Our limb centre fits, lends and repairs its own prosthetic legs. It needs an above-knee leg with a microprocessor-controlled knee for active wearers who use stairs and slopes. The knee must swing freely, give way slowly under load, and stay safe if its power fails. Seated wearers must be able to turn the lower leg aside to change shoes. It must lock again for walking.

We need 1,000 legs a year. Only the socket is shaped to each wearer. This first leg is a left one for a size 44 trainer. The wearer's limb ends 65 mm above the knee axis, 28 mm inward of the load line and 68 mm in front of it.

The leg is worn all day under trousers, in sweat, rain and dust, but not under water. Our fitters must be able to change shin length, foot and battery themselves. It charges overnight from 5 V, 1 A.

It must fit our modular stock: 34 mm tube, and four-sided pyramids with a 12 mm neck, 14° undercut, 25 mm dome radius and four M8 set screws.

The maker machines, grinds, hardens, casts, forges, moulds, prints, cuts sheet and assembles electronics. It buys bearings, seals, motors and cells. It does not lay up fibre.

| Need | Target |
|---|---|
| Wearer | up to 125 kg, tested to ISO 10328 |
| Knee axis above floor | 500 mm |
| Top of socket above floor | 990 mm at most |
| Knee bend | 110° or more |
| Resistance, 0 to 90° | 100 N m |
| Free swing to full resistance | 0.15 s |
| Turning lock | 35 N m |
| Alignment tilt, each coupling | 6° each way |
| Width at knee and calf | 110 mm at most |
| Mass with sock and shoe | 4.3 kg at most |
| Running time | 40 h |

**Design reasoning**

**What the leg carries**

A wearer of 125 kg weighs 1226 N. At toe-off that load stands about 162 mm in front of the ankle and bends foot and shin with 199 N m. Sitting down or descending a stair asks the knee for 100 N m, at any angle up to 90°. ISO 10328 tests above walking loads, so I want the highly stressed necks at about half of what their steel bears in walking.

**A coupling that cannot go under the limb**

Knee head, pyramid, turning joint and socket adapter take 67 mm above the knee axis, and the limb ends at 65 mm. A coupling in line under the limb would push the knee down, away from the other knee. So the socket gets a post, 62 mm across, on the load line beside the limb's tip. An aluminium cup, bedded in resin up the post's wall, carries the moment, so the 3.5 mm floor does not bend.

**Braking instead of driving**

A motor that gives 100 N m at 3 rad/s draws over 300 W, and a cell that fits inside the knee holds 7 Wh. The hip can swing the leg, so the knee only has to brake. A friction brake at 20 mm radius needs 5 kN of friction, finely controlled. Oil through a valve gives the same moment for a small effort.

A vane round the axle, 8 mm deep and 36 mm wide, would need 210 bar (100 N m over 288 mm² at 16.5 mm) and has long straight edges to seal. A cylinder has round seals, so I choose that.

**Lever and bore**

The rod is pinned 28 mm from the knee axis, 66° behind upright, and the cylinder pivots 158 mm below the axis. The rod's lever is 23.6 mm when straight, 28 mm at its best and 13.5 mm at 90°. There, 100 N m make 7.4 kN. On a 25 mm bore (491 mm²) that is 150 bar. A relief valve opens at 220 bar, which still gives 146 N m at 90°.

The linkage passes dead centre at 114°, so the damper does little in deep kneeling. Two polyurethane pads end the bend at 125°.

The 10 mm rod displaces 3.2 cm³ over its 41.3 mm stroke. A spring-loaded reservoir piston takes this up in 6.6 of its 11.8 mm; the rest is for warm oil. A spring under the main piston helps the leg straighten, with 36 N when straight (1.5 N/mm × 24 mm).

**Valves that a 10 mm motor can turn**

A needle on a 2.5 mm seat would be pushed with 74 N at 150 bar. A rotary spool fed from two opposite sides feels no side load. It needs about 0.012 N m for its seal and stop pin. The gearmotor gives 0.04 N m at 0.3 A (3 mN m/A × 0.3 × 64 × 0.7). One valve serves flexion and one extension, each with a check valve for the return flow. Hardened steel sleeves keep the spools from running in aluminium.

**Packing the knee within trouser width**

The axle is hollow, 25 mm outside and 19 mm inside. The 18.3 mm cell lies in it between rubber plugs, so it takes no width elsewhere. Two sealed needle bearings, 34 mm apart, carry the head. Valves and main board sit behind the cylinder under a gasketed lid.

A ring magnet and two Hall sensors give the knee angle. Strain gauges in the shin tube give the ankle moment. The leads run down the frame's inner walls and loop under the swinging damper into a grommet. The gauge cable has a coil of slack and a plug pair stowed in the tube.

**Frame and shin**

The frame is a deep channel, open to the rear, round the damper. Milling it from solid would cut most of the block away, and 1,000 a year suit investment casting in A356. The casting has 0.5 mm of stock on its side pads, on the knee's stop and in the tube socket, and bores are machined. The 34 × 2 mm tube is 7075: 199 N m over 1,520 mm³ makes 131 MPa.

When the knee straightens, the head's nose lands on a polyurethane pad. With a pad alone, even under the whole nose, a vertical 1226 N at the toe would press it with some 44 MPa (199 N m at 26.5 mm, on 170 mm²) and crush it. So the pad is only 14 mm wide and lies between two milled lands of the frame, which take over when it has given by 0.3 mm. They then carry 7.7 kN (199 N m at 26 mm) on 120 mm². That is 64 MPa, where A356 hardened to T6 yields at about 200. The bar under them is 20 mm deep and about 10 mm wide. Each land's 3.8 kN, 12 mm from the side wall, bends it with 46 N m: 69 MPa, even without the front wall's help.

**Turning aside when seated**

The turning joint sits above the knee, so knee and shin turn together; below the knee, only the shin would turn. It adds 23 mm. A central stud holds the halves together on a bronze ring and bush. A sprung slide has one tooth, which drops into one notch when the foot points forward. At 35 N m the tooth takes 1.8 kN at 19 mm radius, on 5.9 mm²: 310 MPa, against a yield of 600.

**A foot without fibre**

Carbon leaves would be lighter, but the maker does not lay up fibre. The keel is a forged, milled leaf of spring steel at 47 HRC. At its upper bend, 163 N m on a section of 40 × 6.5 mm make about 580 MPa, and the bend adds some. The heel leaf is milled from 7075, with a rubber bumper over the tread to take most of the load. A polyurethane shell buttons onto both leaves and fills the shoe.

**Making 1,000, and one**

Pyramids, receivers and stud are round first, so they are turned, then milled or drilled where needed. The foot pyramid and the thin-walled receivers are hardened to 45 HRC. Cylinder and knee head are milled from 7075; the chambers are honed and hard anodised. The shin's protector is injection moulded in soft TPU, which can be sprung off its core and later over the knee.

The socket is different, as it fits one wearer. Rotational moulding would need a new metal mould for each. So the PA6 shell is laser-sintered from powder, and the liner is poured from cold-curing silicone in a printed mould, round a printed model of the limb.

**Assembly and service**

The damper is built, filled under vacuum and fitted to the frame with one pin. Head, axle, upper pin and cell follow, then the tube. The turning joint is aligned while the knee is bare; protector, foot and socket follow, then sock and trainer.

For service, the sock is rolled down, and the protector comes off after two screws and two closures. The tube then leaves its clamp and unplugs without opening the lid. The cell comes out through the axle's end, once the axle's cap and the lid are off and its lead is unplugged. None of this opens the oil circuit.

**Check against the brief**

- 125 kg and ISO 10328: missed as designed, and to be tested once changed. The knee's metal stop bears a vertical 1226 N at the toe, with 64 MPa. But the same load would tip the turning joint with 199 N m, and its stud is sized for 100. For release, the turning joint needs a stronger hold than its stud. This and the knee's pyramid under it have to be worked out for 199 N m at half of what the metal bears, and add mass. I would test both first.
- Knee axis: met, 500 mm, set by a 179 mm tube.
- Top of socket: met, about 987 mm.
- Knee bend: met, 125°.
- Resistance: met, 146 N m at 90°, the weakest angle.
- Free swing: not shown yet; the drag of the oil through the open valve and its passages has to be worked out, then measured.
- Response: to be tested. 110° at 900°/s takes 0.12 s, before the motor's run-up.
- Turning lock: to be tested; the tooth is at half its yield.
- Modular stock: met; tube clamp, pyramids and receivers have the given sizes.
- Tilt: met as drawn, 6.5° or more; to be checked again on the stronger turning joint. Just short of 7° the socket adapter's rim touches the edge of the turning joint's cover; at 7° a pyramid's corner reaches the receiver's 13 mm bore radius.
- Width: met, about 98 mm.
- Mass: missed, about 4.9 kg by estimate, before the stronger turning joint and pyramid. Steel and cast aluminium in place of fibre cost this. A bought carbon foot would only narrow the gap, as both our leaves together weigh 0.5 kg (52 cm³ of steel, 31 cm³ of 7075). Would the centre accept a leg above 4.3 kg?
- Running time: to be tested. 7.0 Wh over 40 h allows 0.176 W, and I expect 0.17 W. That suits a new cell only and leaves only 3% for its ageing, so the electronics' draw has to come down before release.
- Charging: met; 7 Wh needs under 1 W over a night.
- Power failure: to be tested. A reserve of 1 J on the board turns the flexion valve to its stance setting, which takes 0.15 J.
- Sweat, rain and dust: to be tested.
- Fitters' own service: met for foot and cell. Shin length: met only with a ready-made tube unit, since gauges and receiver are bonded to the tube. Would the centre stock such units in several lengths?
- 1,000 legs a year: not shown yet below the socket. The processes suit that number, but the maker has to add up its machine hours. To be tested for the sockets. At some 15 mm an hour, a shell 415 mm high takes 28 h to print, and the liner's mould and the limb's model about as long each. Printed one by one, 1,000 sockets then take 84,000 h, which is twelve large printers at 80% of the year's 8,760 h. The maker has to confirm that it has them, and the printed wall has to be tested for strength.

The model that follows doesn't have the stronger turning joint and knee pyramid yet.

design.py (build123d, millimetres) builds the pieces and their assembly, and ends with product, the parts list, where each made piece names the folder of its shop programs. Its other words: bodies: what moves as one, the first standing still; joins: how the copies of a body hold; joints: a tree, each at 0 in the pose drawn; after: joints that move first; holds_by: the pair that keeps a setting, or hand, or load; stops: copies that meet at the end of a range; loops: pins that close a linkage; springs: their two ends; cables: drawn only; order: each copy with the way it comes from, and how far; show: about six seconds of the product at work; stands: false if it is held, hung or bolted down; flexes: a piece that bends as the hinge; slings: cloth or cord fast to two bodies; in_place: wound, tied or threaded where it sits; carries: the load of its use; yearly: how many are made in a year; spec: the ratings, loads, sizes and flows of such a product; drives: what moves each axis; harnesses: wires and cables with their ends, holds and runs, cut to length. Part 1 of 4:

FILE: design.py
import math
from bisect import bisect
from functools import cache
from itertools import accumulate

from build123d import *


# A left above-knee prosthesis. X points to the outer side, Y to the rear; the load line is the Z axis.
KNEE_Z = 500

# ---- Socket. Rows: z, x from and to, y from and to, fullness (2 is an ellipse), y of the widest line, fullness in front
SOCKET = ((550, -34, -22, -74, -62), (556, -43, -11, -82, -50), (569, -55, 4, -95, -36), (590, -65, 21, -104, -18),
          (629, -78, 43, -113, 8), (672, -86, 60, -116, 30), (720, -87, 76, -115, 48), (767, -87, 89, -113, 65),
          (815, -86, 93, -109, 76), (863, -82, 93, -104, 78), (909, -78, 89, -99, 74), (954, -74, 86, -95, 70), (1000, -73, 85, -93, 68))
SOCKET_WALL = 3.5
LINER_WALL = 2  # inner socket
LINER_GAP = 0.2
# The wearer's limb model lies both walls inside these rows. It ends 9 higher than the socket, which leaves the inner socket a soft end pad
LIMB = ((559, -38, -18, -78, -57), (564, -47, -6, -87, -45), (574, -57, 7, -97, -33), *SOCKET[3:])
# Height of the outer socket's trim line and of the brim's crest, every 15 degrees from +X
TRIM_LINE = (961, 965, 954, 926, 896, 873, 857, 845, 835, 826, 818, 813, 812, 815, 824, 837, 851, 860, 866, 872, 881, 898, 924, 947)
CREST_LINE = (985, 987, 978, 952, 920, 893, 875, 862, 851, 842, 835, 831, 831, 835, 845, 858, 868, 874, 881, 890, 904, 926, 953, 975)
# The rolled brim: share of the way from trim line to crest, depth under the outer socket's face
BRIM_OUTSIDE = ((0.11, 1.3), (0.24, -0.6), (0.42, -1.7), (0.6, -2.2), (0.78, -2.3), (0.92, -1.7), (0.98, -0.9), (1, 0))
BRIM_INSIDE = ((0.24, 5.4), (0.42, 4.9), (0.6, 4.1), (0.78, 3.1), (0.92, 1.9), (0.98, 0.9), (1, 0))
BRIM_FROM, TRIM_LEDGE = 770, (12, -25)
POST_Z, POST_D, POST_BLEND = 567, 62, 5
POST_FLARE = ((558, 0), (598, 0), (628, 0), (638, 0), (652, 1), (668, 3.5), (686, 7), (720, 13), (750, 15))  # z, and how far its rear and outer side sweep out into the cup
VALVE_AT, VALVE_CAP_D, VALVE_RING_H = (646, 271), 32, 2  # z and angle on the socket
# A collar of the inner socket stands in the outer one's hole, so that the valve's flange lies sunk under the face that the skin touches
VALVE_HOLE, VALVE_BORE, VALVE_COLLAR, VALVE_FLANGE = 20, 14, (28, 1.5), (24, 4, 5.5)  # diameters, and depths under the outer socket's face
SIDE_STUD_AT = (585, 214)
TIP_STUD_AT = (-30, -70)
STUD_SHANK, STUD_HOLE, LINER_HOLE = (4, 2.5), 4.1, 19  # the inner socket is stretched over the valve's seat
# The tip stud's nut is buttoned into a blind pocket in the end pad, from outside, under 4 of silicone: its mouth, and the depth of the nut's head
NUT_MOUTH, NUT_DEPTH, PAD_SQUEEZE = 8, 8, 0.5
LINER_NUT = (5, 2.5, 12, 2)  # diameter and height of its barrel and of its head

# ---- Protector
SHIN = ((118, -36, 36, -37, 43, 2.2, 3), (195, -37, 37, -38, 42, 2.2, 3), (246, -39, 39, -40, 50, 2.2, 6),
        (296, -45, 45, -43, 63, 2.2, 12), (350, -49, 49, -47, 73, 2.2, 16), (400, -48, 48, -51, 68, 2.2, 12),
        (435, -46, 46, -54, 56, 2.2, 4), (460, -45, 45, -60, 46, 2.3, -3), (495, -48, 48, -67, 44, 2.4, -5),
        (514, -45, 45, -64, 38, 2.4, -6), (527, -38, 38, -55, 27, 2.5, -8), (533, -31, 31, -43, 17, 2.6, -10))
SHIN_WALL, HEM_Z, LAP_TOP = 2.2, 145, 516
CAP_SEAM = ((-62, 424), (-53, 427), (-48, 442), (-43, 461), (-37, 479), (-27, 497), (-11, 511), (8, 518), (32, 521))  # y, z
SEAM_GAP, SEAM_LAP = 0.8, 7
CALF_LINE = ((-17, 535), (-21, 519), (-20, 506), (-15, 494), (-6, 481), (5, 465), (2, 444), (-10, 420), (-17, 384), (-18, 347), (-12, 309), (0, 274))
TRIM_RING = ((-46, 246), (-32, 241), (-16, 234), (2, 230), (20, 232), (36, 239), (56, 246))  # the highest of the grooves at the ankle
TRIM_RINGS, TRIM_PITCH = 6, 10
GROOVE_W, GROOVE_DEPTH = 1.4, 0.8
CALF_WINDOW = ((24, 452), (30, 422), (45, 391), (62, 374), (82, 369))
KNEE_WINDOW = ((82, 560), (2, 560), (2, 542), (19, 517), (24, 503))
TOP_OPENING = 53
CALF_SLIT = 6
CLOSURE_Z, CLOSURE_PITCH, CLOSURE_PIN = (345, 262), 20, 5
WELL_AT, WELL_D = (-15, 457), 17  # y, z
CUFF_Z, CUFF_H, CUFF_SIZE = (146, 156), 10, (70, 77, 32.5)

# ---- Sock and trainer, in the foot's own frame
TOE_OUT = 11
FOOT = ((17, -38, 43, -201, 53, 2.8, -130, 2.4), (24, -43, 47, -211, 59, 2.8, -130, 2.4), (36, -43, 46, -208, 60, 2.7, -125, 2.4),
        (46, -42, 43, -179, 59, 2.5, -105, 2.3), (56, -41, 42, -145, 57, 2.4, -75, 2.2), (72, -39, 40, -112, 53, 2.3, -40, 2.1),
        (92, -38, 38, -76, 47, 2.2, -12, 2.1), (112, -38, 38, -50, 45, 2.2, 0, 2.2), (135, -38, 38, -40, 45, 2.2, 3, 2.2),
        (175, -39, 39, -40, 44, 2.2, 3, 2.2), (220, -39, 40, -41, 46, 2.2, 4, 2.2))
SOCK_WALL, SOCK_SLANT = 1.5, 0.45
SOCK_TOP = ((-50, 216), (-34, 206), (-14, 193), (8, 184), (30, 182), (55, 188))  # y, z
# Folds of the sock: how far under its top, how proud
SOCK_FOLDS = ((44, 0), (40, 0.4), (36, 1.8), (32, 0.3), (28, 0.4), (24, 2.2), (20, 0.4), (16, 2.6), (12, 1), (8, 3.6), (4, 3.8), (0, 1.5))
UPPER = ((13, -47, 50, -219, 65, 2.8, -135, 2.4), (28, -50, 53, -226, 69, 2.8, -135, 2.4), (42, -49, 50, -217, 68, 2.7, -125, 2.4),
         (53, -47, 48, -185, 65, 2.5, -105, 2.3), (63, -45, 47, -150, 62, 2.4, -75, 2.2), (78, -44, 46, -118, 57, 2.3, -40, 2.1),
         (96, -43, 43, -86, 51, 2.2, -12, 2.1), (112, -42, 42, -64, 49, 2.1, 0, 2.2), (134, -42, 42, -52, 50, 2.1, 0, 2.2))
SOLE = ((0, -52, 55, -227, 72, 2.9, -135, 2.5), (10, -55, 58, -232, 77, 2.9, -135, 2.5), (26, -54, 57, -231, 76, 2.9, -135, 2.5), (48, -52, 53, -225, 71, 2.8, -125, 2.5))
WAIST_Y, WAIST = -55, 0.22
SOLE_TOP = ((-238, 37), (-221, 36), (-213, 25), (-160, 23), (-105, 27), (-70, 20), (-35, 24), (0, 38), (40, 43), (85, 44))  # y, z
SOLE_BOTTOM = ((85, 8), (58, 0), (-12, 0), (-24, 8), (-60, 8), (-95, 0), (-180, 0), (-208, 4), (-238, 14))
COLLAR = ((-110, 93), (-75, 101), (-45, 103), (-14, 91), (12, 94), (38, 106), (75, 112))
TREAD_Y = (-196, -178, -160, -142, -124, -106, 4, 22, 40)
PANEL = 1.5  # how proud the trainer's overlays stand
LACE_ROWS, LACE_X = ((-137, 69), (-120, 77), (-103, 85), (-87, 94), (-73, 102)), (-22, 20)  # y, z of each pair of eyelets
LACE_KNOT = (-4, -82, 113)
LACE_BOW = (((-17, -93, 132), (-39, -101, 144), (-55, -107, 143)),
            ((-28, -98, 124), (-50, -105, 115), (-71, -113, 106), (-77, -115, 94), (-71, -112, 86), (-47, -104, 98), (-28, -98, 114), LACE_KNOT),
            ((2, -100, 97), (17, -124, 80), (30, -139, 68)),
            ((10, -97, 97), (25, -118, 79), (36, -129, 67), (46, -122, 60), (49, -95, 59), (39, -94, 78), (18, -89, 98), LACE_KNOT))
AGLETS = ((LACE_BOW[0][-1], (-73, -113, 143)), (LACE_BOW[2][-1], (44, -153, 56)))
VAMP = (4, -179, 72, 23, 11)  # x, y, width, length, corner
COLLAR_EYELET = (-45, 95)
TONGUE_PATCH = (1, 117, 44, 13, 4)  # x, z, width, height, corner
LACE_LOOP = (-5, -144, 5, 14)  # x, y, width, length
HEEL_FLUTES, FLUTE_Z, FLUTE = (-14, 0, 14, 28, 42), 17, (13, 6)  # y of each; length and width
WELT_LINE = ((-212, 20), (-160, 17), (-110, 20), (-72, 15), (-36, 17))  # y, z
LACE_D, AGLET_D = 3, 2.2

# ---- The modular pyramid: four undercut faces on a dome, held by four M8 set screws. Heights count from its neck.
PYRAMID_NECK, PYRAMID_H, PYRAMID_D, UNDERCUT = 12, 10, 19, 14
PYRAMID_TAPER = (18, 6.5)  # its corners taper to this diameter from this height, so that a receiver tilts 7 degrees
PYRAMID_ROOT_R = 1.6  # at the foot of each face
DOME_R, DOME_D, DOME_FLAT, DOME_RIM = 25, 36, 21, 6.5
# Two dowels square the knee's pyramid, and one M8 of class 12.9 draws it down, with 35 N m and threadlocker
DOWEL, DOWEL_X, DOWEL_IN, PYRAMID_SCREW_HOLE, PYRAMID_SCREW_L = (4, 8), 11, 4.5, 8.4, 20
# The foot's pyramid has a solid neck of 45 HRC: a set screw's 6.9 kN at toe-off make 400 MPa in its root, where the steel lasts 800.
# Two M8 of class 12.9 draw it down with 44 kN, behind its middle: its seat stays shut to 285 N m toward the toe and 110 toward the heel, where a step makes 199 and 37
FOOT_RIM, FOOT_SCREW_AT, FOOT_SCREW_L, FOOT_THREAD = 15.5, (9, 2), 16, (11, 13)  # tapped and drilled so deep
RECEIVER_BORE, RECEIVER_SEAT, RECEIVER_D = 26, 31.5, 38  # thin under the set screws, so the tube's and the socket's receivers are hardened to 45 HRC
ALIGN_Z, ALIGN_L, ADAPTER_SCREW_L = 5.3, 12, 16  # where the set screws bear, and their lengths; 15 N m, with threadlocker
RELIEF, LEAD_IN = 2, 0.4  # behind fine threads; at the seats of bearings and seals

# ---- Rotator, from the neck of the knee's pyramid
ROTATOR_H = 23
BASE_D, BASE_TOP, BASE_DECK = 47, 16, 15.2
BOSS_R, BOSS_TOP, RECESS_Z = 12.8, 18.2, 18.5  # the base's boss stands in a recess of the rotor
CHANNEL_R, CHANNEL_Z = (17, 21), 11.9
SKIRT_R, SKIRT_Z = (17.3, 20.6), 12.2
# 100 N m with 1226 N tip the rotor on the thrust ring and pull one side of the stud's conical head with 3.5 kN: 300 MPa in its root, where the steel lasts 600.
# M8x1, with threadlocker; 24 N m press the stud's shoulder on the rotor with 17 kN, which keeps it shut under that pull
STUD_D, STUD_THREAD, STUD_HEAD_D, STUD_HEAD_Z, STUD_TOP = 16, 8, 21, (11.1, 15), 31  # the head's face, and where its cone meets the journal
STUD_CONE, STUD_FILLET, STUD_PLAY = 30, 2, 0.02
STUD_NECK_R, STUD_KEY = 1.5, (6, 3.2)  # the round relief; the socket: across flats, depth
ROTATOR_BUSH_D, ROTATOR_FLANGE_T = 18, 0.9
HEAD_POCKET_R, POCKET_FILLET, RECESS_FILLET = 11.3, 1.5, 1
THRUST_RING = (26, 34, 1.21)  # bore, outside, thickness; lapped at assembly until the rotor turns without play, and renewed when worn
LOCK_W, LOCK_Z, LOCK_TRAVEL, TOOTH_CORNER = 8, (9.5, 15.1), 3.7, 0.85
TOOTH_X, LOCK_GAP_END, YOKE_X, YOKE_W, TANG_END, TANG_W = (17.3, 20.2), 24.8, (28.5, 33.5), 21, 40.2, 12
LOCK_SPRING_X, LOCK_SPRING_Y, LOCK_SPRING_HOLE = (21, 32), 7.5, 4.2
LOCK_PIN, LOCK_PIN_AT, LOCK_SLOT_W = (1.5, 5), (21.9, 0, 6.8), 1.6  # it keeps the slide in the base, with or without the cover
COVER_D, COVER_Z, COVER_WALL, NOSE_X, NOSE_W = 50, (6.5, 18.5), 1.4, 35, 25
BUTTON_W, BUTTON_H, BUTTON_X = 16, 9, (35.2, 42.2)
BOOT_W, BOOT_H, BOOT_L = 22, 12, 3.5

# ---- Socket adapter and anchor
PLATE_T, SCREW_FLUTE = 3.5, 9.6  # the screws' heads pass along flutes in the receiver's wall
CORNER_SCREW = (5, 10, 4, -45)  # it bears on a corner of the pyramid: diameter, length, height, angle
PLATE_CIRCLE, PLATE_SINK, PLATE_BUSH = 44.5, 9.3, (5.3, 7.5)  # four M5; their bushes pass through the socket's floor
ANCHOR_D, ANCHOR_WALL, ANCHOR_RING, ANCHOR_H, ANCHOR_TURN = 52.4, 1.2, (37, 8), (17.5, 66), -22  # ring: bore, height; least and greatest height
# The socket's inside strays by up to 0.8, so the anchor touches it nowhere: it stands on the bushes, 1.3 off the wall and this far off the floor, in resin
ANCHOR_BED, ANCHOR_PILOT = 1.5, (25.7, 3)

# ---- Knee head and axle, from the knee axis
KNEE_RANGE = 125
HEAD_TOP, HEAD_HALF, HUB_R, HUB_END_R, HUB_HALF = 27, 18, 20.5, 18.5, 24
NOSE_Y, NOSE_Z = -30, -8
LEVER, LEVER_ANGLE, LUG_R = 28, 66, 10  # the angle counts from upright to the rear
STOP_FACE_L, STOP_CORNER_R = 34.5, 3  # the flat under the fork, which lands on the flexion bumpers
FORK_W, FORK_Y = 14.4, 15.8
HEAD_WELL, HUB_PLUG_Z = (13.5, 21.3), (-19, -14.5)  # the well of the pyramid's screw: diameter, floor
AXLE_D, AXLE_BORE, BEARING_D, BEARING_W, BEARING_PROUD = 25, 19, 32, 16, 1  # the thrust washers sit on the bearings' ends
BEARING_SEAT, BEARING_SHOULDER = BEARING_D - 0.04, 26
PIN_D, PIN_HEAD_D, PIN_HEAD_H, PIN_END, CLIP_GROOVE = 10, 14, 1.5, 2.8, (8, 1.1)
RING_MAGNET, MAGNET_SHOULDER_R, MAGNET_FLAT = (43, 3, 21), 19.5, 17.8  # outside, thickness, from the middle; the flat sets its four poles
# Two Hall sensors, half a pole apart, read sine and cosine of twice the knee's angle. Side play and warmth scale both alike, and drop out of their ratio
HALL_R, HALL_APART = 22.5, 45
WASHER_D, WASHER_T = 37, 1.4
CELL_D, CELL_L = 18.3, 53  # size 18500 with its protection circuit
CELL_LEAD, AXLE_PLUG_L, PLUG_CHAMFER, PLUG_PIERCED = (0.87, 1.6), 4, 0.8, 0.7  # leads: diameter, pitch; a rubber plug at each end seals the cell in the axle
CAP_R, CAP_TAIL, CAP_TAIL_R, CAP_H, CAP_WALL = 15, 37, 5.5, 4.5, 1.3
LEAD_HOLE_DROP, LEAD_HOLE_D = 27, 7

# ---- Frame: its outside and the room in it, in rows like the socket's
FRAME = ((240, -21, 21, -21, 21, 2, 0, 2), (264, -21.5, 21.5, -21.5, 21.5, 2, 0, 2), (284, -24, 24, -23.5, 28, 2.3, 9, 2.5),
         (302, -26.5, 26.5, -27, 42, 2.7, 22, 3.2), (322, -27.5, 27.5, -28, 52, 3, 28, 3.4), (370, -29, 29, -30, 58, 3.4, 33, 3.4),
         (420, -31, 31, -33, 58, 3.6, 32, 3.6), (470, -32, 32, -36, 50, 3.8, 25, 3.8), (528, -32, 32, -37, 48, 3.8, 23, 3.8))
FRAME_FLOOR = 288
FRAME_ROOM = ((FRAME_FLOOR, -15.5, 15.5, -15.5, 50, 3, 30, 3.6), (293, -19.5, 19.5, -20.5, 50, 3, 30, 3.6), (302, -22, 22, -23.3, 50, 3, 30, 3.6),
              (322, -24, 24, -24.5, 52, 3, 31, 3.5), (370, -25.8, 25.8, -27, 55, 3.4, 33, 3.4), (420, -28.2, 28.2, -30.2, 55, 3.6, 32, 3.6),
              (470, -29.2, 29.2, -33.2, 47, 3.8, 25, 3.8), (528, -29.2, 29.2, -34.2, 45, 3.8, 23, 3.8))
FRAME_HALF, CHEEK_X, CHEEK_R, CHEEK_DROP = 33, 25.5, 19.5, 17.5
FRAME_EDGE = ((22, FRAME_FLOOR + 11), (24, 322), (26, 368), (26, 400), (23.5, 442), (20.5, 472), (CHEEK_R, KNEE_Z))  # y, z of its open rear
LOCK_BOSS, LOCK_SLANT = (7, 27), 30  # diameter, reach from the axle, whose set screws rise from the front at this angle, under the eyes' loaded crowns and flanks
CAST_STOCK = 0.5
PIVOT = (0, 342)  # y, z of the damper's lower pin
PIVOT_BOSS_X, PIVOT_BOSS_R = (17.15, 30), 9
BUMPER_D, BUMPER_T, BUMPER_X, BUMPER_Z = 15, 2.5, 12.5, KNEE_Z - 27.5
STOP_SIZE, STOP_Y, STOP_PEG, STOP_PEG_X = (14, 7, 3), -27, (4, 4), 3.5  # the extension stop's pad; its pegs and the bumpers': diameter, length
STOP_GAP, STOP_POCKET = 0.3, 16  # how far the frame's lands beside the pad lie under the head's nose; width of the pad's pocket
SOFT_PRESS = 0.4  # how much larger than their holes the soft pegs are
SHELF_T = 20  # 199 N m press the lands on it with 7.7 kN
SENSOR_PAD_X, CLIP_PAD_X = 26.5, 25
TUBE_D, TUBE_WALL, TUBE_IN = 34, 2, 45  # the 34 mm modular tube
TUBE_SOCKET = TUBE_D + 0.1  # the tube, drawn to 0.05 each way and anodised, slides in past the end of the clamp's slit
# The gauges' plug pair is stowed in the tube. With the tube drawn out, its half reaches 30 past its top, and the knee's hangs 50 below the clamp; coil: radius, pitch, turns
TUBE_PLUG_Z, TUBE_COIL = 218, (10, 5, 2)
CLAMP_HALF, CLAMP_Y, CLAMP_SCREW_Y, CLAMP_SCREW_Z = 10, 30, 24, (246, 257)
CLAMP_SLIT, SLIT_END = 2, (270, 5)  # the slit ends in a hole: z, diameter

# ---- Damper, from its lower pin: Z along the rod, Y to the rear
BORE, ROD_D, ROD_L, ROD_THREAD, ROD_STUD = 25, 10, 66, 8, 10  # both studs M8x1, with threadlocker
BODY_HALF, BODY_BACK, BODY_Z, BODY_R = 16, 20, (-40, 104), 12
LID_SEAT = (39, 2)  # the flange on which the lid seals: width, thickness
BLOCK_BACK, BLOCK_Z = 38, (-21, 35)
FLOOR_Z = (-8, 8.5)
SPRING_WELL, SPRING_SPIGOT = (22.5, 2), (17.9, 3)  # diameter, length: in the floor and on the piston, they keep the extension spring 1.2 or more off the bore
END_THREAD, GUIDE_THREAD_L, CAP_THREAD_L = 28, 8, 6.5  # M28x1
VALVE_X, VALVE_Y, VALVE_TURN, RETURN_Z = 10, 27, 110, -11
SPOOL_D, SPOOL_Z, SPOOL_BORE, SPOOL_SEAL = 6, (8.5, 28), (3, 4.8), (4.4, 21, 1.3)  # the bore: d, depth; grooves: d, z, width
SLEEVE_D, SLEEVE_Z, SLEEVE_PRESS = 8, (8.4, 28), 0.035  # the hardened sleeve in which a spool turns; its press fit seals the ports
METER_D, METER_Z, BALANCE_Z, BALANCE_GROOVE, DRAIN_GROOVE, DRAIN_D = 2.5, 12, 16, (3.8, 15, 2), (5, 18.9, 1.1), 1
METER_GROOVE, METER_ARC, METER_CUTTER = 0.6, (70, 15), 8  # its width and greatest depth; the angles at which it is deepest and runs out
TANG_T, TANG_Z, STOP_PIN = 1.56, 24, (1.5, 12)  # the pin keeps the spool in, and the motor finds its zero against it
STOP_PIN_SEAT = STOP_PIN[0] - 0.02  # the tang pushes the pin outward, so it is pressed in; it is hardened, and greased where the spool turns on it
COUPLER_D, COUPLER_Z, COUPLER_SLOT = 5.4, (25.8, 31.2), (1.59, 2.3)  # width, depth
PASSAGE_D, SMALL_PLUG, PORT_PLUG, LARGE_PLUG, PORT_RECESS = 4.2, (5, 3.8), (7, 5), (9, 6), 6.2  # plugs: diameter, length
GALLERY, GALLERY_D = Vector(-11, 15), 5.5
GALLERY_PLUG, PLUG_THREAD, PLUG_SEAL, PLUG_KEY = (7, 6), (6, 5), (5.4, 3.5, 1.3), (3, 2.2)  # head; M6x0.5 and its length; groove; socket
UPPER_PORT = (16, 3, 85.2, 9.8)  # a keyseat: diameter, width, z, offset toward the gallery
CHECK_D, CHECK_L, CHECK_BORE = 8, 7, 4.5
RELIEF_VALVE, RELIEF_VALVE_Y = (5.5, 7.3), -9.7
REAMER_ROOM = 0.6
EXPANDED, PRESSED = 0.025, 0.04  # interference of the expander plugs, once set; of valves and bushes
BUSH_D, BUSH_L, BUSH_FLANGE = 12, 12, (18, 1)
EYE_R, EYE_W, EYE_DROP, EYE_FOOT, EYE_THREAD = 9, 14, 21, 12, (11.5, 13)  # tapped and drilled so deep: the bush's seat stays whole
PISTON_H, SEAL_GROOVE, ROD_GROOVE_D, SLIDING = 10, (21.7, 2.65), 13.5, 0.06  # grooves: diameter, width
PISTON_GROOVE, GLIDE_RING, SPANNER_HOLES = (20.1, 2.5), (23.1, 2.3), (13, 2.5, 3)  # ring: bore, width; holes: pitch, diameter, depth
GUIDE_SEAT, GUIDE_GROOVE_D = (26, 19.5), 22.7  # wider than the bore, so that the piston's seal passes clear of the upper port
GUIDE_L, GUIDE_FLANGE, GUIDE_FLATS, GUIDE_SEALS = 15.5, (30, 4), 27, (-14, -10, -1.4)  # seals: outer, rod, wiper
RESERVOIR_Z, RESERVOIR_H, RESERVOIR_CAP_H, RESERVOIR_CAP_BORE, RESERVOIR_CAP_FLANGE = -22, 9, 9, 21, 3
RESERVOIR_PLAY = 0.3  # acetal outgrows the bore by 0.13 at 80 C
VENT_D, FILLING_THREAD = 3.2, 5  # an M3 through the vent holds the reservoir's piston back while the damper is filled
MOTOR_D, MOTOR_L, MOTOR_NOSE, MOTOR_SHAFT = 10, 30, (9, 3), 3  # nose M9x0.5, through whose thread the sleeve passes, and its length
MOTOR_THREAD = (3.8, 4.5)  # tapped and drilled so deep, in line with the spool's bore
STANDOFF_Z, STANDOFF_L, STANDOFF_STUD, STANDOFF_THREAD = (6, 29), 5, 4.5, 5.3
BOARD_W, BOARD_Z, BOARD_T = 30, (-19, 62), 1.6
LID_W, LID_Z, LID_TOP, LID_WALL, LID_CORNER = 37.2, (-33, 76), 51.7, 1.5, 6
GASKET_W, GASKET_T, GASKET_SQUEEZED = 3, 1.5, 1
USB_Z, USB_WINDOW, TETHER_L, TETHER_PEG = 44, (13, 9), 18, 2.2
LID_RIBS = (-14, 18, 7)  # z, length, count
LID_NOTCH, GROMMET_L, GROMMET_Y, GROMMET_HOLES = (24, 5.5), 3.6, 2.6, (1.5, 1.7, 1.8)
WIRE_CLIP_AT, WIRE_CLIP = (12, 368), (7, 3.6, 1.7)  # y, z; base, height, bore
SHAKER_Z = 56
BOARD_PLUG_X = 9
SENSOR_BOARD, SENSOR_LEADS_AT, SENSOR_PIN, SENSOR_PIN_AT = (24, 18, 0.8), (6.5, -6), (2, 5), (-7, -2)

# ---- Foot
KEEL_Z = 78.5
KEEL_W, HEEL_W, LEAF_BOLTS = 50, 44, (11, -123)
# 1226 N on the ball of the foot bend the keel by 10 with 660 MPa at most; on the heel, the bumper takes nine tenths and gives by 5
KEEL_TOP = ((40, 74.5), (22, KEEL_Z), (-30, KEEL_Z), (-104, 34.5), (-137, 34.5), (-163, 23.8), (-188, 24.8))
KEEL_UNDER = ((40, 71.5), (-29, 71.5), (-103.5, 29.5), (-138, 29.5), (-162, 21.1), (-188, 23))
HEEL_TOP = ((42, 25), (-10, 25), (-80, 29.5), (-131, 29.5))
HEEL_UNDER = ((42, 22.7), (24, 21.5), (-10, 21.5), (-80, 24.5), (-131, 24.5))
LEAF_BEND, KEEL_CORNER, KEEL_DRAFT, HEEL_CORNER, LEAF_SINK = 35, 18, 5, 8, 11.2
HEEL_Y, HEEL_BUMPER_D = 21, (12, 28)  # 90 Shore A, right over the heel's tread
SHELL_WALL, SHELL_TOP, TOE_LINES = 2.8, 74, (-16, 0, 14, 26)
SHELL_STUD_D, HEEL_STUD, TOE_STUD = 6, (HEEL_Y, 25.2), (-179, 24.7)  # the shell buttons into both springs: y, and z of the barb

# ---- Springs: wire, outside, active coils, free length
LOCK_SPRING, EXTENSION_SPRING, RESERVOIR_SPRING = (0.4, 3.8, 8, 14), (1.8, 22, 8.5, 90), (2, 20, 3.5, 35.5)

# ---- What follows from these
KNEE_NECK, ANKLE_Z = KNEE_Z + HEAD_TOP + DOME_RIM, KEEL_Z + FOOT_RIM
PLATE_TOP, ROTOR_Z = POST_Z - KNEE_NECK - ROTATOR_H, BASE_DECK + THRUST_RING[2]
LOCK_MID, LOCK_WAY_Z, NOTCH_TOP = sum(LOCK_Z) / 2, LOCK_Z[0] - 0.05, LOCK_Z[1] + 0.2
PIN_R, PIN_PLAY = PIN_D / 2 - 0.015, 0.1
LUG = (LEVER * math.sin(math.radians(LEVER_ANGLE)), LEVER * math.cos(math.radians(LEVER_ANGLE)))
DAMPER_L = math.hypot(LUG[0] - PIVOT[0], KNEE_Z + LUG[1] - PIVOT[1])
DAMPER_LEAN = math.degrees(math.asin((LUG[0] - PIVOT[0]) / DAMPER_L))
STROKE = DAMPER_L - math.hypot(PIVOT[0], KNEE_Z - PIVOT[1]) + LEVER
PISTON_Z = DAMPER_L - EYE_DROP - ROD_L - PISTON_H
RESERVOIR_TRAVEL = STROKE * (ROD_D / BORE) ** 2
RESERVOIR_ROOM = RESERVOIR_Z - (BODY_Z[0] + CAP_THREAD_L - 0.3)
RESERVOIR_SEAT = BODY_Z[0] - RESERVOIR_CAP_H + 1.5
BOARD_Y, LID_Y = BLOCK_BACK + STANDOFF_L, BODY_BACK + GASKET_SQUEEZED
SHELF_Y, SHELF_Z = -HUB_R - BUMPER_T, KNEE_Z + NOSE_Z - STOP_SIZE[2]
TUBE_Z = (ANKLE_Z + PYRAMID_H + 2, FRAME[0][0] + TUBE_IN)
SIDES = (1, -1)


# ======== Sculpted bodies ========
def blend(knots, table, s):
    """The row of a table at s, on smooth curves through its rows."""
    k = min(max(bisect(knots, s) - 1, 0), len(knots) - 2)
    step = knots[k + 1] - knots[k]
    t = (s - knots[k]) / step

    def slopes(i):
        a, b = max(i - 1, 0), min(i, len(knots) - 2)
        ha, hb = knots[a + 1] - knots[a], knots[b + 1] - knots[b]
        return [((q - p) / ha * hb + (v - u) / hb * ha) / (ha + hb) for p, q, u, v in zip(table[a], table[a + 1], table[b], table[b + 1])]

    return [(1 + 2 * t) * (1 - t) ** 2 * a + t * (1 - t) ** 2 * step * p + t * t * (3 - 2 * t) * b + t * t * (t - 1) * step * q
            for a, b, p, q in zip(table[k], table[k + 1], slopes(k), slopes(k + 1))]


def filled(rows):
    """Rows with all their columns: an ellipse unless they say otherwise, and as full in front as behind."""
    rows = [r if len(r) > 5 else (*r, 2, (r[3] + r[4]) / 2) for r in rows]
    return [r if len(r) > 7 else (*r, r[5]) for r in rows]


@cache
def sections(rows, count):
    """So many rows, at even steps along the skin."""
    rows = filled(rows)
    knots = [0, *accumulate(math.hypot(b[0] - a[0], max(abs(v - u) for u, v in zip(a[1:5], b[1:5]))) for a, b in zip(rows, rows[1:]))]
    return [blend(knots, rows, knots[-1] * i / (count - 1)) for i in range(count)]


def row_at(rows, z):
    fine = sections(rows, 120)
    return blend([r[0] for r in fine], fine, z)


def on_row(row, angle):
    """The point of a row's outline at that angle from +X."""
    z, x0, x1, y0, y1, rear, mid, front = row
    c, s = math.cos(math.radians(angle)), math.sin(math.radians(angle))
    n = rear if s > 0 else front
    r = (abs(c) ** n + abs(s) ** n) ** (-1 / n)
    return Vector((x0 + x1) / 2 + (x1 - x0) / 2 * r * c, mid + (y1 - mid if s > 0 else mid - y0) * r * s, z)


def on_skin(rows, z, angle, depth=0):
    """The plane that touches the skin there, its Z outward, sunk by depth."""
    here = row_at(rows, z)
    around = on_row(here, angle + 1) - on_row(here, angle - 1)
    up = on_row(row_at(rows, z + 0.5), angle) - on_row(row_at(rows, z - 0.5), angle)
    return Plane(on_row(here, angle), x_dir=around, z_dir=around.cross(up)).offset(-depth)


def rings(rows, depth=0, count=28, around=24):
    """Rings of points that lie depth under the skin; the first and the last are flat."""
    fine, out = sections(rows, 4 * count - 3), []
    for i in range(0, len(fine), 4):
        below, row, above = fine[max(i - 1, 0)], fine[i], fine[min(i + 1, len(fine) - 1)]
        out.append([on_row(row, a) - (on_row(row, a + 2) - on_row(row, a - 2)).cross(on_row(above, a) - on_row(below, a)).normalized() * depth
                    for a in (360 * j / around for j in range(around))])
    for end, level in ((0, rows[0][0] + depth), (-1, rows[-1][0] - depth)):
        out[end] = [Vector(p.X, p.Y, level) for p in out[end]]
    return out


def loop(ring, seam=90):
    """A closed curve through a ring of points, which starts at that angle."""
    first = len(ring) * seam // 360
    return Wire([Edge.make_spline(ring[first:] + ring[:first], periodic=True, parameters=list(range(len(ring) + 1)))])


def sewn(bands, ends=()):
    """A solid from bands of rings that follow one another, and flat rings that close it."""
    faces = [face for band in bands for face in Shell.make_loft([loop(ring) for ring in band]).faces()]
    return Solid(Shell(faces + [Face(loop(ring)) for ring in ends])).fix()


@cache
def body(rows, depth=0, count=28, around=24):
    return Solid.make_loft([loop(ring) for ring in rings(rows, depth, count, around)])


def shin_body(depth=0):
    return body(SHIN, depth, 40)


def foot_rings(rows, depth=0, count=26):
    """Rings that narrow at the arch."""
    return [[Vector(p.X * (1 - WAIST * math.exp(-((p.Y - WAIST_Y) / 50) ** 2 - (p.Z / 70) ** 4)), p.Y, p.Z) for p in ring] for ring in rings(rows, depth, count, 32)]


@cache
def foot_body(rows, depth=0, count=26):
    return Solid.make_loft([loop(ring) for ring in foot_rings(rows, depth, count)])


def across(curve, *corners, half=120):
    """A prism along X: its side view is a curve through (y, z) points, closed over corners."""
    with BuildPart() as prism:
        with BuildSketch(Plane.YZ):
            with BuildLine():
                Spline(*curve)
                Polyline(curve[-1], *corners, curve[0])
            make_face()
        extrude(amount=half, both=True)
    return prism.part


def beside(curve, distance, steps=16):
    """Points at a distance to the left of a curve."""
    line = Edge.make_spline([Vector(p) for p in curve])
    spots = [(line @ (k / steps), line % (k / steps)) for k in range(steps + 1)]
    return [(p.X - t.Y * distance, p.Y + t.X * distance) for p, t in spots]


def ribbon(curve, width):
    """A thin prism along X that follows a curve."""
    left, right = (beside(curve, side * width / 2, 2 * len(curve) + 2) for side in SIDES)
    with BuildPart() as prism:
        with BuildSketch(Plane.YZ):
            with BuildLine():
                Spline(*left)
                Line(left[-1], right[-1])
                Spline(*right)
                Line(left[0], right[0])
            make_face()
        extrude(amount=70, both=True)
    return prism.part


# ======== Plain shapes ========
X, Y, Z = Vector(1, 0, 0), Vector(0, 1, 0), Vector(0, 0, 1)
STANDING, HANGING = (Align.CENTER, Align.CENTER, Align.MIN), (Align.CENTER, Align.CENTER, Align.MAX)


def facing(at, way):
    """The plane at a point whose Z points that way."""
    return Plane(at, x_dir=Y * way.X if way.X else X, z_dir=way)


def turned(outline, plane=Plane.XY):
    """A body of revolution about the plane's Z. Points are (radius, height); a third number is the radius of the arc that ends there."""
    with BuildPart() as piece:
        with BuildSketch(Plane(plane.origin, x_dir=plane.x_dir, z_dir=-plane.y_dir)):
            with BuildLine():
                for a, b in zip(outline, [*outline[1:], outline[0]]):
                    RadiusArc(a[:2], b[:2], b[2]) if len(b) > 2 else Line(a[:2], b)
            make_face()
        revolve(axis=Axis(plane.origin, plane.z_dir))
    return piece.part


def radiused(before, corner, after, radius):
    """The two points of an outline that stand for a corner with a radius."""
    u, v = ((Vector(p[:2]) - Vector(corner)).normalized() for p in (before, after))
    start, end = (Vector(corner) + way * radius / math.tan(math.radians(u.get_angle(v) / 2)) for way in (u, v))
    return [(start.X, start.Y), (end.X, end.Y, math.copysign(radius, u.cross(v).Z))]


def drilled(at, along, d, depth, point=140):
    """The room that a drill leaves: depth is that of the full diameter."""
    tip = d / 2 / math.tan(math.radians(point / 2))
    return turned([(0, 0), (d / 2, 0), (d / 2, depth), (0, depth + tip)], Plane(at, z_dir=along))


def tapped(at, along, d, pitch, depth):
    """A blind tapped hole; its core goes four pitches deeper."""
    return drilled(at, along, d - pitch, depth + 4 * pitch) + Solid.make_cylinder(d / 2, depth, facing(at, along))


def lead_in(at, along, d):
    """The chamfer that lets an O-ring into a bore."""
    return Solid.make_cone(d / 2 + LEAD_IN, d / 2, LEAD_IN, facing(at, along))


def sleeve(bore, outside, height):
    return turned([(bore / 2, 0), (outside / 2, 0), (outside / 2, height), (bore / 2, height)])


def ring_outline(bore, outside, height, edge):
    return [(bore / 2, 0), (outside / 2 - edge, 0), (outside / 2, edge), (outside / 2, height - edge), (outside / 2 - edge, height), (bore / 2, height)]


def groove_outline(r, floor_d, z, width):
    return [(r, z), (floor_d / 2, z), (floor_d / 2, z + width), (r, z + width)]


def male_thread(d, shoulder, tip, pitch=1):
    """The outline of a thread from the relief at its shoulder to its chamfered tip."""
    way, root = math.copysign(1, tip - shoulder), d / 2 - 0.7 * pitch
    relief = shoulder + way * RELIEF * pitch
    return [(root, shoulder), (root, relief), (d / 2, relief), (d / 2, tip - way * 0.7 * pitch), (root, tip)]


def key_socket(z, flats, depth):
    """A broached hexagon from that height upward, with its pilot hole and room for the chips."""
    with BuildPart() as room:
        with BuildSketch(Plane.XY.offset(z)):
            RegularPolygon(flats / 2, 6, major_radius=False)
        extrude(amount=depth)
        add(drilled(Z * z, Z, flats + 0.1, depth + 1))
    return room.part


def belted(*wheels):
    """The face inside a belt round circles (centre, radius), listed counter-clockwise."""
    spans = list(zip(wheels, [*wheels[1:], wheels[0]]))
    leave = [math.degrees(math.atan2(b[1] - a[1], b[0] - a[0]) - math.acos((ra - rb) / math.dist(a, b))) for (a, ra), (b, rb) in spans]
    with BuildSketch() as face:
        with BuildLine():
            arcs = [CenterArc(centre, r, leave[k - 1], (leave[k] - leave[k - 1]) % 360) for k, (centre, r) in enumerate(wheels)]
            for k, arc in enumerate(arcs):
                Line(arcs[k - 1] @ 1, arc @ 0)
        make_face()
    return face.sketch


# ======== Socket ========
VALVE_PLANE = on_skin(SOCKET, *VALVE_AT)
SIDE_STUD_PLANE = on_skin(SOCKET, *SIDE_STUD_AT)
TIP_STUD_PLANE = facing((*TIP_STUD_AT, SOCKET[0][0]), -Z)
PLATE_HOLES = [place.position for place in PolarLocations(PLATE_CIRCLE / 2, 4, 45)]
SOCKET_HOLES = ((facing(Z * POST_Z, -Z), RECEIVER_BORE), *[(facing(at + Z * POST_Z, -Z), PLATE_BUSH[1]) for at in PLATE_HOLES],
                (VALVE_PLANE, VALVE_COLLAR[0]), (SIDE_STUD_PLANE, STUD_HOLE), (TIP_STUD_PLANE, STUD_HOLE))
POST = tuple((z, -POST_D / 2, POST_D / 2 + out, -POST_D / 2, POST_D / 2 + out) for z, out in POST_FLARE)
ANCHOR_PLACE = Pos(0, 0, POST_Z + SOCKET_WALL + ANCHOR_BED) * Rot(0, 0, ANCHOR_TURN)


def rim_ring(heights, depth, lift=0):
    """Points round the socket at those heights, depth under its face."""
    return [on_skin(SOCKET, z, 15 * j, depth).origin + Vector(0, 0, lift) for j, z in enumerate(heights)]


def trim_faces():
    """A cone over the socket's mouth, the ledge on which the trim line lies, a wall round it, and their two ends."""
    inner, outer = (rim_ring(TRIM_LINE, depth) for depth in TRIM_LEDGE)
    middle = sum(inner, Vector()) / len(inner)
    eye = [middle + (Vector(p.X, p.Y, middle.Z) - middle) / 8 for p in inner]
    loops = [loop(ring, 120) for ring in (eye, inner, outer, [Vector(p.X, p.Y, SOCKET[-1][0] + 20) for p in outer])]
    return [*(Face.make_surface_from_curves(a.edge(), b.edge()) for a, b in zip(loops, loops[1:])), Face(loops[0]), Face(loops[-1])]


def post_body(depth):
    return Solid.make_loft([loop(ring, 255) for ring in rings(POST, depth)])


@cache
def socket_body(depth=0):
    """Cup and post as one body, blended where they meet."""
    with BuildPart() as whole:
        add(post_body(depth))
        add(body(SOCKET, depth))
        post, cup = whole.faces().filter_by(GeomType.BSPLINE).sort_by(SortBy.AREA)[-2:]
        fillet([e for e in post.edges() if any(e.is_same(other) for other in cup.edges())], POST_BLEND + depth)
        with Locations((0, 0, POST_Z + depth)):
            Cylinder(POST_D / 2 + 2, 20, align=HANGING, mode=Mode.SUBTRACT)
        if depth:
            fillet(whole.faces().sort_by_distance((0, 0, POST_Z))[0].edges(), 1.5)
    return whole.part


def make_outer_socket():
    """One wearer's shape."""
    with BuildPart() as socket:
        add(socket_body())
        add(Solid(Shell(trim_faces())).fix(), mode=Mode.SUBTRACT)
        add(socket_body(SOCKET_WALL), mode=Mode.SUBTRACT)
        for plane, d in SOCKET_HOLES:
            with Locations(plane):
                Hole(d / 2, 2 * SOCKET_WALL)
    return socket.part


ANCHOR_ROOM = [(ANCHOR_D / 2 - ANCHOR_WALL, ANCHOR_H[1]), (ANCHOR_D / 2 - ANCHOR_WALL, ANCHOR_RING[1] + 2), (ANCHOR_D / 2 - ANCHOR_WALL - 1, ANCHOR_RING[1] + 1),
               (ANCHOR_RING[0] / 2, ANCHOR_RING[1] + 1), (ANCHOR_RING[0] / 2, ANCHOR_WALL), (0, ANCHOR_WALL)]
ANCHOR_FACE = [(ANCHOR_PILOT[0] / 2, 0), (ANCHOR_D / 2 - LEAD_IN, 0), (ANCHOR_D / 2, LEAD_IN), (ANCHOR_D / 2, ANCHOR_H[1])]
ANCHOR = [(0, -ANCHOR_PILOT[1]), (ANCHOR_PILOT[0] / 2 - LEAD_IN, -ANCHOR_PILOT[1]), (ANCHOR_PILOT[0] / 2, LEAD_IN - ANCHOR_PILOT[1]), *ANCHOR_FACE, *ANCHOR_ROOM]
ANCHOR_HOLES = [at.rotate(Axis.Z, -ANCHOR_TURN) for at in PLATE_HOLES]
ANCHOR_DRILLED = ANCHOR_RING[1] + 5.5
ANCHOR_SLANT = Plane((0, -ANCHOR_D / 2, ANCHOR_H[0]), x_dir=X, z_dir=(0, -1, 1))


def make_anchor():
    """A cup, bedded all the way up the post, so that no moment bends the socket's floor. Its pilot enters the floor's drilled hole; it is slanted to clear the inner socket"""
    with BuildPart() as anchor:
        add(turned(ANCHOR))
        split(bisect_by=ANCHOR_SLANT, keep=Keep.BOTTOM)
        add([drilled(at, Z, 5, ANCHOR_DRILLED, 118) for at in ANCHOR_HOLES], mode=Mode.SUBTRACT)
    return anchor.part


def under_slant(outline):
    """A body of revolution in the anchor's place, cut to its slant."""
    with BuildPart() as cup:
        add(turned(outline))
        split(bisect_by=ANCHOR_SLANT, keep=Keep.BOTTOM)
    return ANCHOR_PLACE * cup.part


def make_anchor_bedding():
    """Resin paste, in which the anchor is screwed down while it is wet. It fills 0.5 to 2.1 to the flamed wall, passes the moment on by pressure, and shuts the floor in against the adapter"""
    r = POST_D / 2 - SOCKET_WALL - 0.03
    with BuildPart() as bedding:
        add(under_slant([(ANCHOR_PILOT[0] / 2, -ANCHOR_BED), (r - 1.5, -ANCHOR_BED), (r, 1.5 - ANCHOR_BED), (r, ANCHOR_H[1]), *ANCHOR_FACE[::-1]]))
        with Locations([at + Z * POST_Z for at in PLATE_HOLES]):
            Cylinder(PLATE_BUSH[1] / 2, SOCKET_WALL + ANCHOR_BED, align=STANDING, mode=Mode.SUBTRACT)
    return bedding.part


def make_post_filling():
    """Rigid foam, poured into the anchor: it backs the inner socket across the post's mouth"""
    with BuildPart() as filling:
        add(post_body(SOCKET_WALL + 0.03))
        add(under_slant([(0, -20), (POST_D / 2, -20), (POST_D / 2, ANCHOR_H[1]), *ANCHOR_ROOM]), mode=Mode.SUBTRACT)
        add(body(SOCKET, SOCKET_WALL), mode=Mode.SUBTRACT)
    return filling.part


def liner_bands(inside):
    """One side of the inner socket, from its tip to the crest of its brim."""
    rows, depth = LIMB if inside else SOCKET, SOCKET_WALL + LINER_GAP + LINER_WALL * inside
    cup = [ring for ring in rings(rows, depth) if ring[0].Z < BRIM_FROM]
    start = sections(rows, 28)[len(cup) - 1][0]
    wall = [rim_ring([start + k / 6 * (z + 1 - start) for z in TRIM_LINE], depth) for k in range(1, 7)]
    brim = [rim_ring([a + share * (b - a) for a, b in zip(TRIM_LINE, CREST_LINE)], sunk) for share, sunk in (BRIM_INSIDE if inside else BRIM_OUTSIDE)]
    return [cup, [cup[-1], *wall], [wall[-1], *brim]]


def valve_collar():
    (d, depth), reach = VALVE_COLLAR, 3 * SOCKET_WALL
    with BuildPart() as collar:
        add(turned([(0, -reach), (d / 2 - LINER_GAP, -reach), (d / 2 - LINER_GAP, -depth), (0, -depth)], VALVE_PLANE))
        add(body(SOCKET, SOCKET_WALL + LINER_GAP + LINER_WALL / 2), mode=Mode.SUBTRACT)
    return collar.part


def flange_recess():
    r, floor, reach = VALVE_FLANGE[0] / 2, VALVE_FLANGE[1] + PAD_SQUEEZE, 3 * SOCKET_WALL
    return turned([(0, -reach), (r + reach - VALVE_FLANGE[2], -reach), (r, -VALVE_FLANGE[2]), (r, -floor), (0, -floor)], VALVE_PLANE)


def nut_pocket():
    (_, _, head, height), lip = LINER_NUT, NUT_DEPTH + PAD_SQUEEZE
    return turned([(0, -NUT_DEPTH - height), (2, -NUT_DEPTH - height), (head / 2, -lip - 0.5), (head / 2, -lip), (NUT_MOUTH / 2, -lip), (NUT_MOUTH / 2, 0), (0, 0)], TIP_STUD_PLANE)


def make_inner_socket():
    """Smooth inside: only the valve passes through it."""
    outside, inside = liner_bands(False), liner_bands(True)
    with BuildPart() as socket:
        add(sewn(outside + inside, [outside[0][0], inside[0][0]]))
        add(valve_collar())
        add([flange_recess(), nut_pocket()], mode=Mode.SUBTRACT)
        with Locations(VALVE_PLANE):
            Hole(LINER_HOLE / 2, 12)
    return socket.part


TIP_NECK, TIP_END = (3.4, 1, 3), -NUT_DEPTH - 1  # diameter, from, to; its M3 ends in the nut
SHANK = [(STUD_SHANK[0] / 2, -STUD_SHANK[1]), (STUD_SHANK[0] / 2, 0)]
TIP_STUD = [(0, TIP_END), *male_thread(3, -STUD_SHANK[1], TIP_END, 0.5)[::-1], *SHANK, (3.8, 0), (3.8, TIP_NECK[1]), *[(TIP_NECK[0] / 2, z) for z in TIP_NECK[1:]],
            (2.6, TIP_NECK[2]), (2.6, 5), (1.6, 6, -1), (0, 6)]
SIDE_STUD = [(0, -STUD_SHANK[1]), *SHANK, (6, 0), (6, 3), (2, 7, -4), (0, 7)]  # bonded; it ends within the outer socket's wall


def make_tip_stud():
    return turned(TIP_STUD)


def make_side_stud():
    return turned(SIDE_STUD)


def make_liner_nut():
    """Bought: its closed head lets no air in."""
    barrel, length, head, height = LINER_NUT
    return turned([(1.5, -length), (barrel / 2, -length), (barrel / 2, 0), (head / 2, 0), (head / 2, 0.5), (2, height, -8), (0, height), (0, 1.6), (1.5, 1.6)])

def make_valve_seat():
    """Bought: the ring draws its round-edged flange into the inner socket's collar."""
    d, under, face = VALVE_FLANGE
    return turned([(VALVE_BORE / 2, -face), (d / 2 - 1, -face), (d / 2, 1 - face, -1), (d / 2, -under), (VALVE_HOLE / 2, -under), (VALVE_HOLE / 2, VALVE_RING_H), (VALVE_BORE / 2, VALVE_RING_H)])


def make_valve_ring():
    """Bought: the seat's nut. Its spigot stands in the outer socket's hole, and its rim lies on the outside."""
    (d, depth), r = VALVE_COLLAR, VALVE_CAP_D / 2 + 0.5
    return turned([(VALVE_HOLE / 2, -depth), (d / 2 - 0.1, -depth), (d / 2 - 0.1, -0.2), (r, -0.2), (r, VALVE_RING_H), (VALVE_HOLE / 2, VALVE_RING_H)])


def make_valve_cap():
    """Bought: its plug fills the seat flush, and holds the one-way flap that lets air out of the socket."""
    r, face = VALVE_CAP_D / 2, VALVE_FLANGE[2]
    return turned([(1, -face), (VALVE_BORE / 2, -face), (VALVE_BORE / 2, VALVE_RING_H), (r, VALVE_RING_H), (r, 4.2), (r - 0.8, 5, -0.8), (0, 5), (0, 0), (1, 0)])


# ======== Protector ========
def over_seam(distance):
    """All that lies further up than that distance from the kneecap's seam."""
    line = beside(CAP_SEAM, distance)
    return across(line, (line[-1][0], 560), (-90, 560), (-90, line[0][1]))


def over_lap(play):
    """All that lies above the tongue by which the shell reaches under the kneecap; it runs out toward the rear."""
    line = [(y, min(z, max(LAP_TOP, seam[1] + 0.9) + play)) for (y, z), seam in zip(beside(CAP_SEAM, SEAM_LAP + play), beside(CAP_SEAM, 0))]
    return across(line, (line[-1][0], 560), (-90, 560), (-90, line[0][1]))


@cache
def protector_skin():
    """Shell and kneecap as one wall, with its grooves and openings."""
    lines = [CALF_LINE, *([(y, z - k * TRIM_PITCH) for y, z in TRIM_RING] for k in range(TRIM_RINGS))]
    with BuildPart() as grooves:
        add([ribbon(line, GROOVE_W) for line in lines])
        add(shin_body(GROOVE_DEPTH), mode=Mode.SUBTRACT)
    with BuildPart() as skin:
        add(shin_body())
        split(bisect_by=Plane.XY.offset(HEM_Z))
        add(shin_body(SHIN_WALL), mode=Mode.SUBTRACT)
        add(across(CALF_WINDOW, *KNEE_WINDOW), mode=Mode.SUBTRACT)
        with BuildSketch(Plane.XY.offset(KNEE_Z + 10)):
            SlotCenterPoint((0, 30), (0, 0), TOP_OPENING)
        extrude(amount=40, mode=Mode.SUBTRACT)
        Box(CALF_SLIT, 90, 400, align=(Align.CENTER, Align.MIN, Align.MIN), mode=Mode.SUBTRACT)
        add(grooves.part, mode=Mode.SUBTRACT)
    return skin.part


def well_planes():
    return [Plane((side * FRAME_HALF, *WELL_AT), z_dir=(side, 0, 0)) for side in (1, -1)]


@cache
def protector_moulding():
    with BuildPart() as lap:
        add(over_seam(-SEAM_GAP / 2))
        add(shin_body(SHIN_WALL / 2 + 0.05), mode=Mode.SUBTRACT)
    with BuildPart() as cups:
        add([turned([(0, 0), (7.5, 0), (WELL_D / 2 + 3.5, 15), (0, 15)], plane) for plane in well_planes()])
        add(shin_body(SHIN_WALL - 0.6), mode=Mode.INTERSECT)
    with BuildPart() as shell:
        add(protector_skin())
        add(over_lap(0), mode=Mode.SUBTRACT)
        add(lap.part, mode=Mode.SUBTRACT)
        add(cups.part)
        for plane in well_planes():
            add(turned([(0, -1), (2.25, -1), (2.25, 2), (5.5, 2), (WELL_D / 2 + 1.5, 16), (0, 16)], plane), mode=Mode.SUBTRACT)
    return shell.part


CLOSURE_PLANES = [on_skin(SHIN, z, 90) for z in CLOSURE_Z]


def make_protector():
    with BuildPart() as shell:
        add(protector_moulding())
        with Locations(CLOSURE_PLANES), GridLocations(CLOSURE_PITCH, 0, 2, 1):
            Hole(CLOSURE_PIN / 2, 8)
    return shell.part


def make_closure():
    """A strap whose two barbed studs button the calf shut"""
    r, neck = CLOSURE_PIN / 2, -SHIN_WALL - 1.6
    with BuildPart() as strap:
        with BuildSketch():
            SlotOverall(CLOSURE_PITCH + 12, 12)
        extrude(amount=2)
        fillet(strap.edges().group_by(Axis.Z)[-1], 1)
        with GridLocations(CLOSURE_PITCH, 0, 2, 1):
            add(turned([(0, neck - 2), (r - 0.6, neck - 2), (r + 0.4, neck - 0.4), (r + 0.4, neck), (r, neck), (r, 0), (0, 0)]))
            Hole(1.1)
    return strap.part


def make_cuff():
    """Foam that centres the protector's lower end on the tube"""
    with BuildPart() as cuff:
        with BuildSketch():
            with Locations((0, SHIN[0][6] - 0.5)):
                RectangleRounded(*CUFF_SIZE)
            Circle(TUBE_D / 2 - 0.5, mode=Mode.SUBTRACT)
        extrude(amount=CUFF_H)
    return cuff.part


def make_kneecap():
    with BuildPart() as lap:
        add(shin_body(SHIN_WALL / 2 - 0.05))
        add(over_lap(0.3), mode=Mode.SUBTRACT)
    with BuildPart() as cap:
        add(protector_skin())
        add(over_seam(SEAM_GAP / 2), mode=Mode.INTERSECT)
        add(lap.part, mode=Mode.SUBTRACT)
    return cap.part


# ======== Sock and trainer (bought) ========
def make_sock():
    """One skin: up the outside, through its folds, and down the inside."""
    angles = [360 * j / 32 for j in range(32)]
    edge = [blend([y for y, _ in SOCK_TOP], SOCK_TOP, p.Y)[1] - SOCK_SLANT * min(p.X, 0) for p in (on_skin(FOOT, 190, a).origin for a in angles)]

    def fold(drop, proud):
        sway = [1 + 0.6 * (drop > 10 and proud > 0) * math.sin(math.radians(2 * a + 14 * drop)) for a in angles]
        return [on_skin(FOOT, z - drop, a, -proud * k).origin for z, a, k in zip(edge, angles, sway)]

    outside, inside = ([ring for ring, row in zip(foot_rings(FOOT, depth), sections(FOOT, 26)) if row[0] < 132] for depth in (0, SOCK_WALL))
    folds, lining = [fold(*f) for f in SOCK_FOLDS], [fold(drop, -SOCK_WALL) for drop in (0, 20, 40)]
    with BuildPart() as sock:
        add(sewn([outside, [outside[-1], folds[0]], folds, [folds[-1], lining[0]], [*lining, inside[-1]], inside], [outside[0], inside[0]]))
    return sock.part


def make_shoe_sole():
    with BuildPart() as relief:
        with BuildSketch(Plane.YZ):
            with Locations([(y, FLUTE_Z) for y in HEEL_FLUTES]):
                SlotOverall(*FLUTE, rotation=70)
        extrude(amount=80, both=True)
        add(ribbon(WELT_LINE, GROOVE_W))
        add(foot_body(SOLE, PANEL, 6), mode=Mode.SUBTRACT)
    with BuildPart() as sole:
        with BuildSketch(Plane.YZ) as side:
            Polygon(*(SOLE_TOP + SOLE_BOTTOM)[::-1], align=None)
            fillet(side.vertices().filter_by_position(Axis.X, -210, 70), 20)
            with Locations([(y, 0) for y in TREAD_Y]):
                SlotOverall(12, 5, rotation=90, mode=Mode.SUBTRACT)
        extrude(amount=80, both=True)
        add(foot_body(SOLE, 0, 6), mode=Mode.INTERSECT)
        add(foot_body(UPPER), mode=Mode.SUBTRACT)
        add(relief.part, mode=Mode.SUBTRACT)
    return sole.part


def throat(grow=0):
    """The opening between the eyestays, seen from above."""
    with BuildPart() as opening:
        with BuildSketch(Plane.XY.offset(50)) as plan:
            Polygon((-16 - grow, -138 - grow), (13 + grow, -138 - grow), (17 + grow, -25), (-17 - grow, -25), align=None)
            fillet(plan.vertices().sort_by(Axis.Y)[:2], 9 + grow)
        extrude(amount=100)
    return opening.part


def make_shoe_upper():
    with BuildPart() as panels:
        add(across(((-196, 60), (-192, 46), (-182, 33), (-168, 26)), (-212, 26), (-220, 37), (-240, 38), (-240, 60)))  # toe cap
        add(across(((-22, 125), (-24, 85), (-16, 62), (8, 48)), (90, 46), (90, 125)))  # heel counter
        add(across(((-112, 55), (-80, 66), (-56, 78)), (-50, 68), (-28, 62), (-28, 52), (-60, 50), (-92, 29), (-104, 29), (-78, 51)))  # side straps
        add(throat(14) & Solid.make_box(120, 130, 90, Plane((-60, -170, 60))))  # eyestays
        add(foot_body(UPPER, -PANEL), mode=Mode.INTERSECT)
    with BuildPart() as keeper:
        with Locations((*LACE_LOOP[:2], 60)):
            Box(*LACE_LOOP[2:], 20, align=STANDING)
        add(foot_body(UPPER, -2 * PANEL), mode=Mode.INTERSECT)
    with BuildPart() as vamp:
        with BuildSketch(Plane.XY.offset(40)):
            with Locations(VAMP[:2]):
                RectangleRounded(*VAMP[2:])
        extrude(amount=40)
        add(foot_body(UPPER, 1.2), mode=Mode.SUBTRACT)
    with BuildPart() as upper:
        add(foot_body(UPPER))
        add(vamp.part, mode=Mode.SUBTRACT)
        add(panels.part)
        add(across(COLLAR, (COLLAR[-1][0], 150), (COLLAR[0][0], 150)), mode=Mode.SUBTRACT)
        add(foot_body(FOOT, -0.1), mode=Mode.SUBTRACT)
        add(keeper.part)
        add(throat(), mode=Mode.SUBTRACT)
        with Locations([(x, y, z) for x in LACE_X for y, z in LACE_ROWS[:-1]]):
            Hole(2, 16)
        with Locations(facing((0, *COLLAR_EYELET), X)):
            Hole(2.5, 60)
    return upper.part


def make_shoe_tongue():
    with BuildPart() as patch:
        with BuildSketch(Plane.XZ.offset(30)):
            with Locations(TONGUE_PATCH[:2]):
                RectangleRounded(*TONGUE_PATCH[2:])
        extrude(amount=60)
        add(foot_body(UPPER, 0.6), mode=Mode.INTERSECT)
    with BuildPart() as tongue:
        with BuildSketch(Plane.XZ.offset(25)):
            with Locations((1, 116)):
                RectangleRounded(52, 24, 10)
        extrude(amount=70)
        add(throat(-0.1) & Solid.make_box(120, 150, 60, Plane((-60, -170, 55))))
        add(foot_body(UPPER, 1.5), mode=Mode.INTERSECT)
        add(patch.part)
        add(foot_body(FOOT, -0.1), mode=Mode.SUBTRACT)
    return tongue.part


# ======== Pyramids and receivers ========
def dome(r):
    """The point of the dome at that radius."""
    return r, math.sqrt(DOME_R ** 2 - r ** 2) - math.sqrt(DOME_R ** 2 - (DOME_FLAT / 2) ** 2)


MOUTH_Z = dome(RECEIVER_SEAT / 2)[1]
PYRAMID_TOP = [dome(DOME_D / 2), (DOME_FLAT / 2, 0, -DOME_R), (PYRAMID_D / 2, 1.4, PYRAMID_ROOT_R), (PYRAMID_D / 2, PYRAMID_TAPER[1]), (PYRAMID_TAPER[0] / 2, PYRAMID_H)]
RECEIVER_MOUTH = [dome(RECEIVER_BORE / 2), (*dome(RECEIVER_SEAT / 2), DOME_R)]
RECEIVER_WALL = [(RECEIVER_D / 2 - 0.9, MOUTH_Z), (RECEIVER_D / 2, MOUTH_Z + 2)]


def align_planes():
    """The four faces of a pyramid, where the set screws bear; Z points out along each screw."""
    lean = math.radians(UNDERCUT)
    face = Plane((PYRAMID_NECK / 2 + ALIGN_Z * math.tan(lean), 0, ALIGN_Z), x_dir=(0, 1, 0), z_dir=(math.cos(lean), 0, -math.sin(lean)))
    return [Plane(Rot(0, 0, 90 * k) * face.location) for k in range(4)]


def pyramid_flanks():
    with BuildPart() as flanks:
        with BuildSketch(*(Plane.XZ.rotated((0, 0, 90 * k)) for k in range(4))) as cut:
            top = PYRAMID_H + 1
            Polygon((PYRAMID_NECK / 2, 0), (PYRAMID_D, 0), (PYRAMID_D, top), (PYRAMID_NECK / 2 + top * math.tan(math.radians(UNDERCUT)), top), align=None)
            fillet(cut.vertices().sort_by(Axis.X)[0], PYRAMID_ROOT_R)
        extrude(amount=PYRAMID_D, both=True)
    return flanks.part


def align_holes():
    return [Solid.make_cylinder(4, 20, plane) for plane in align_planes()]
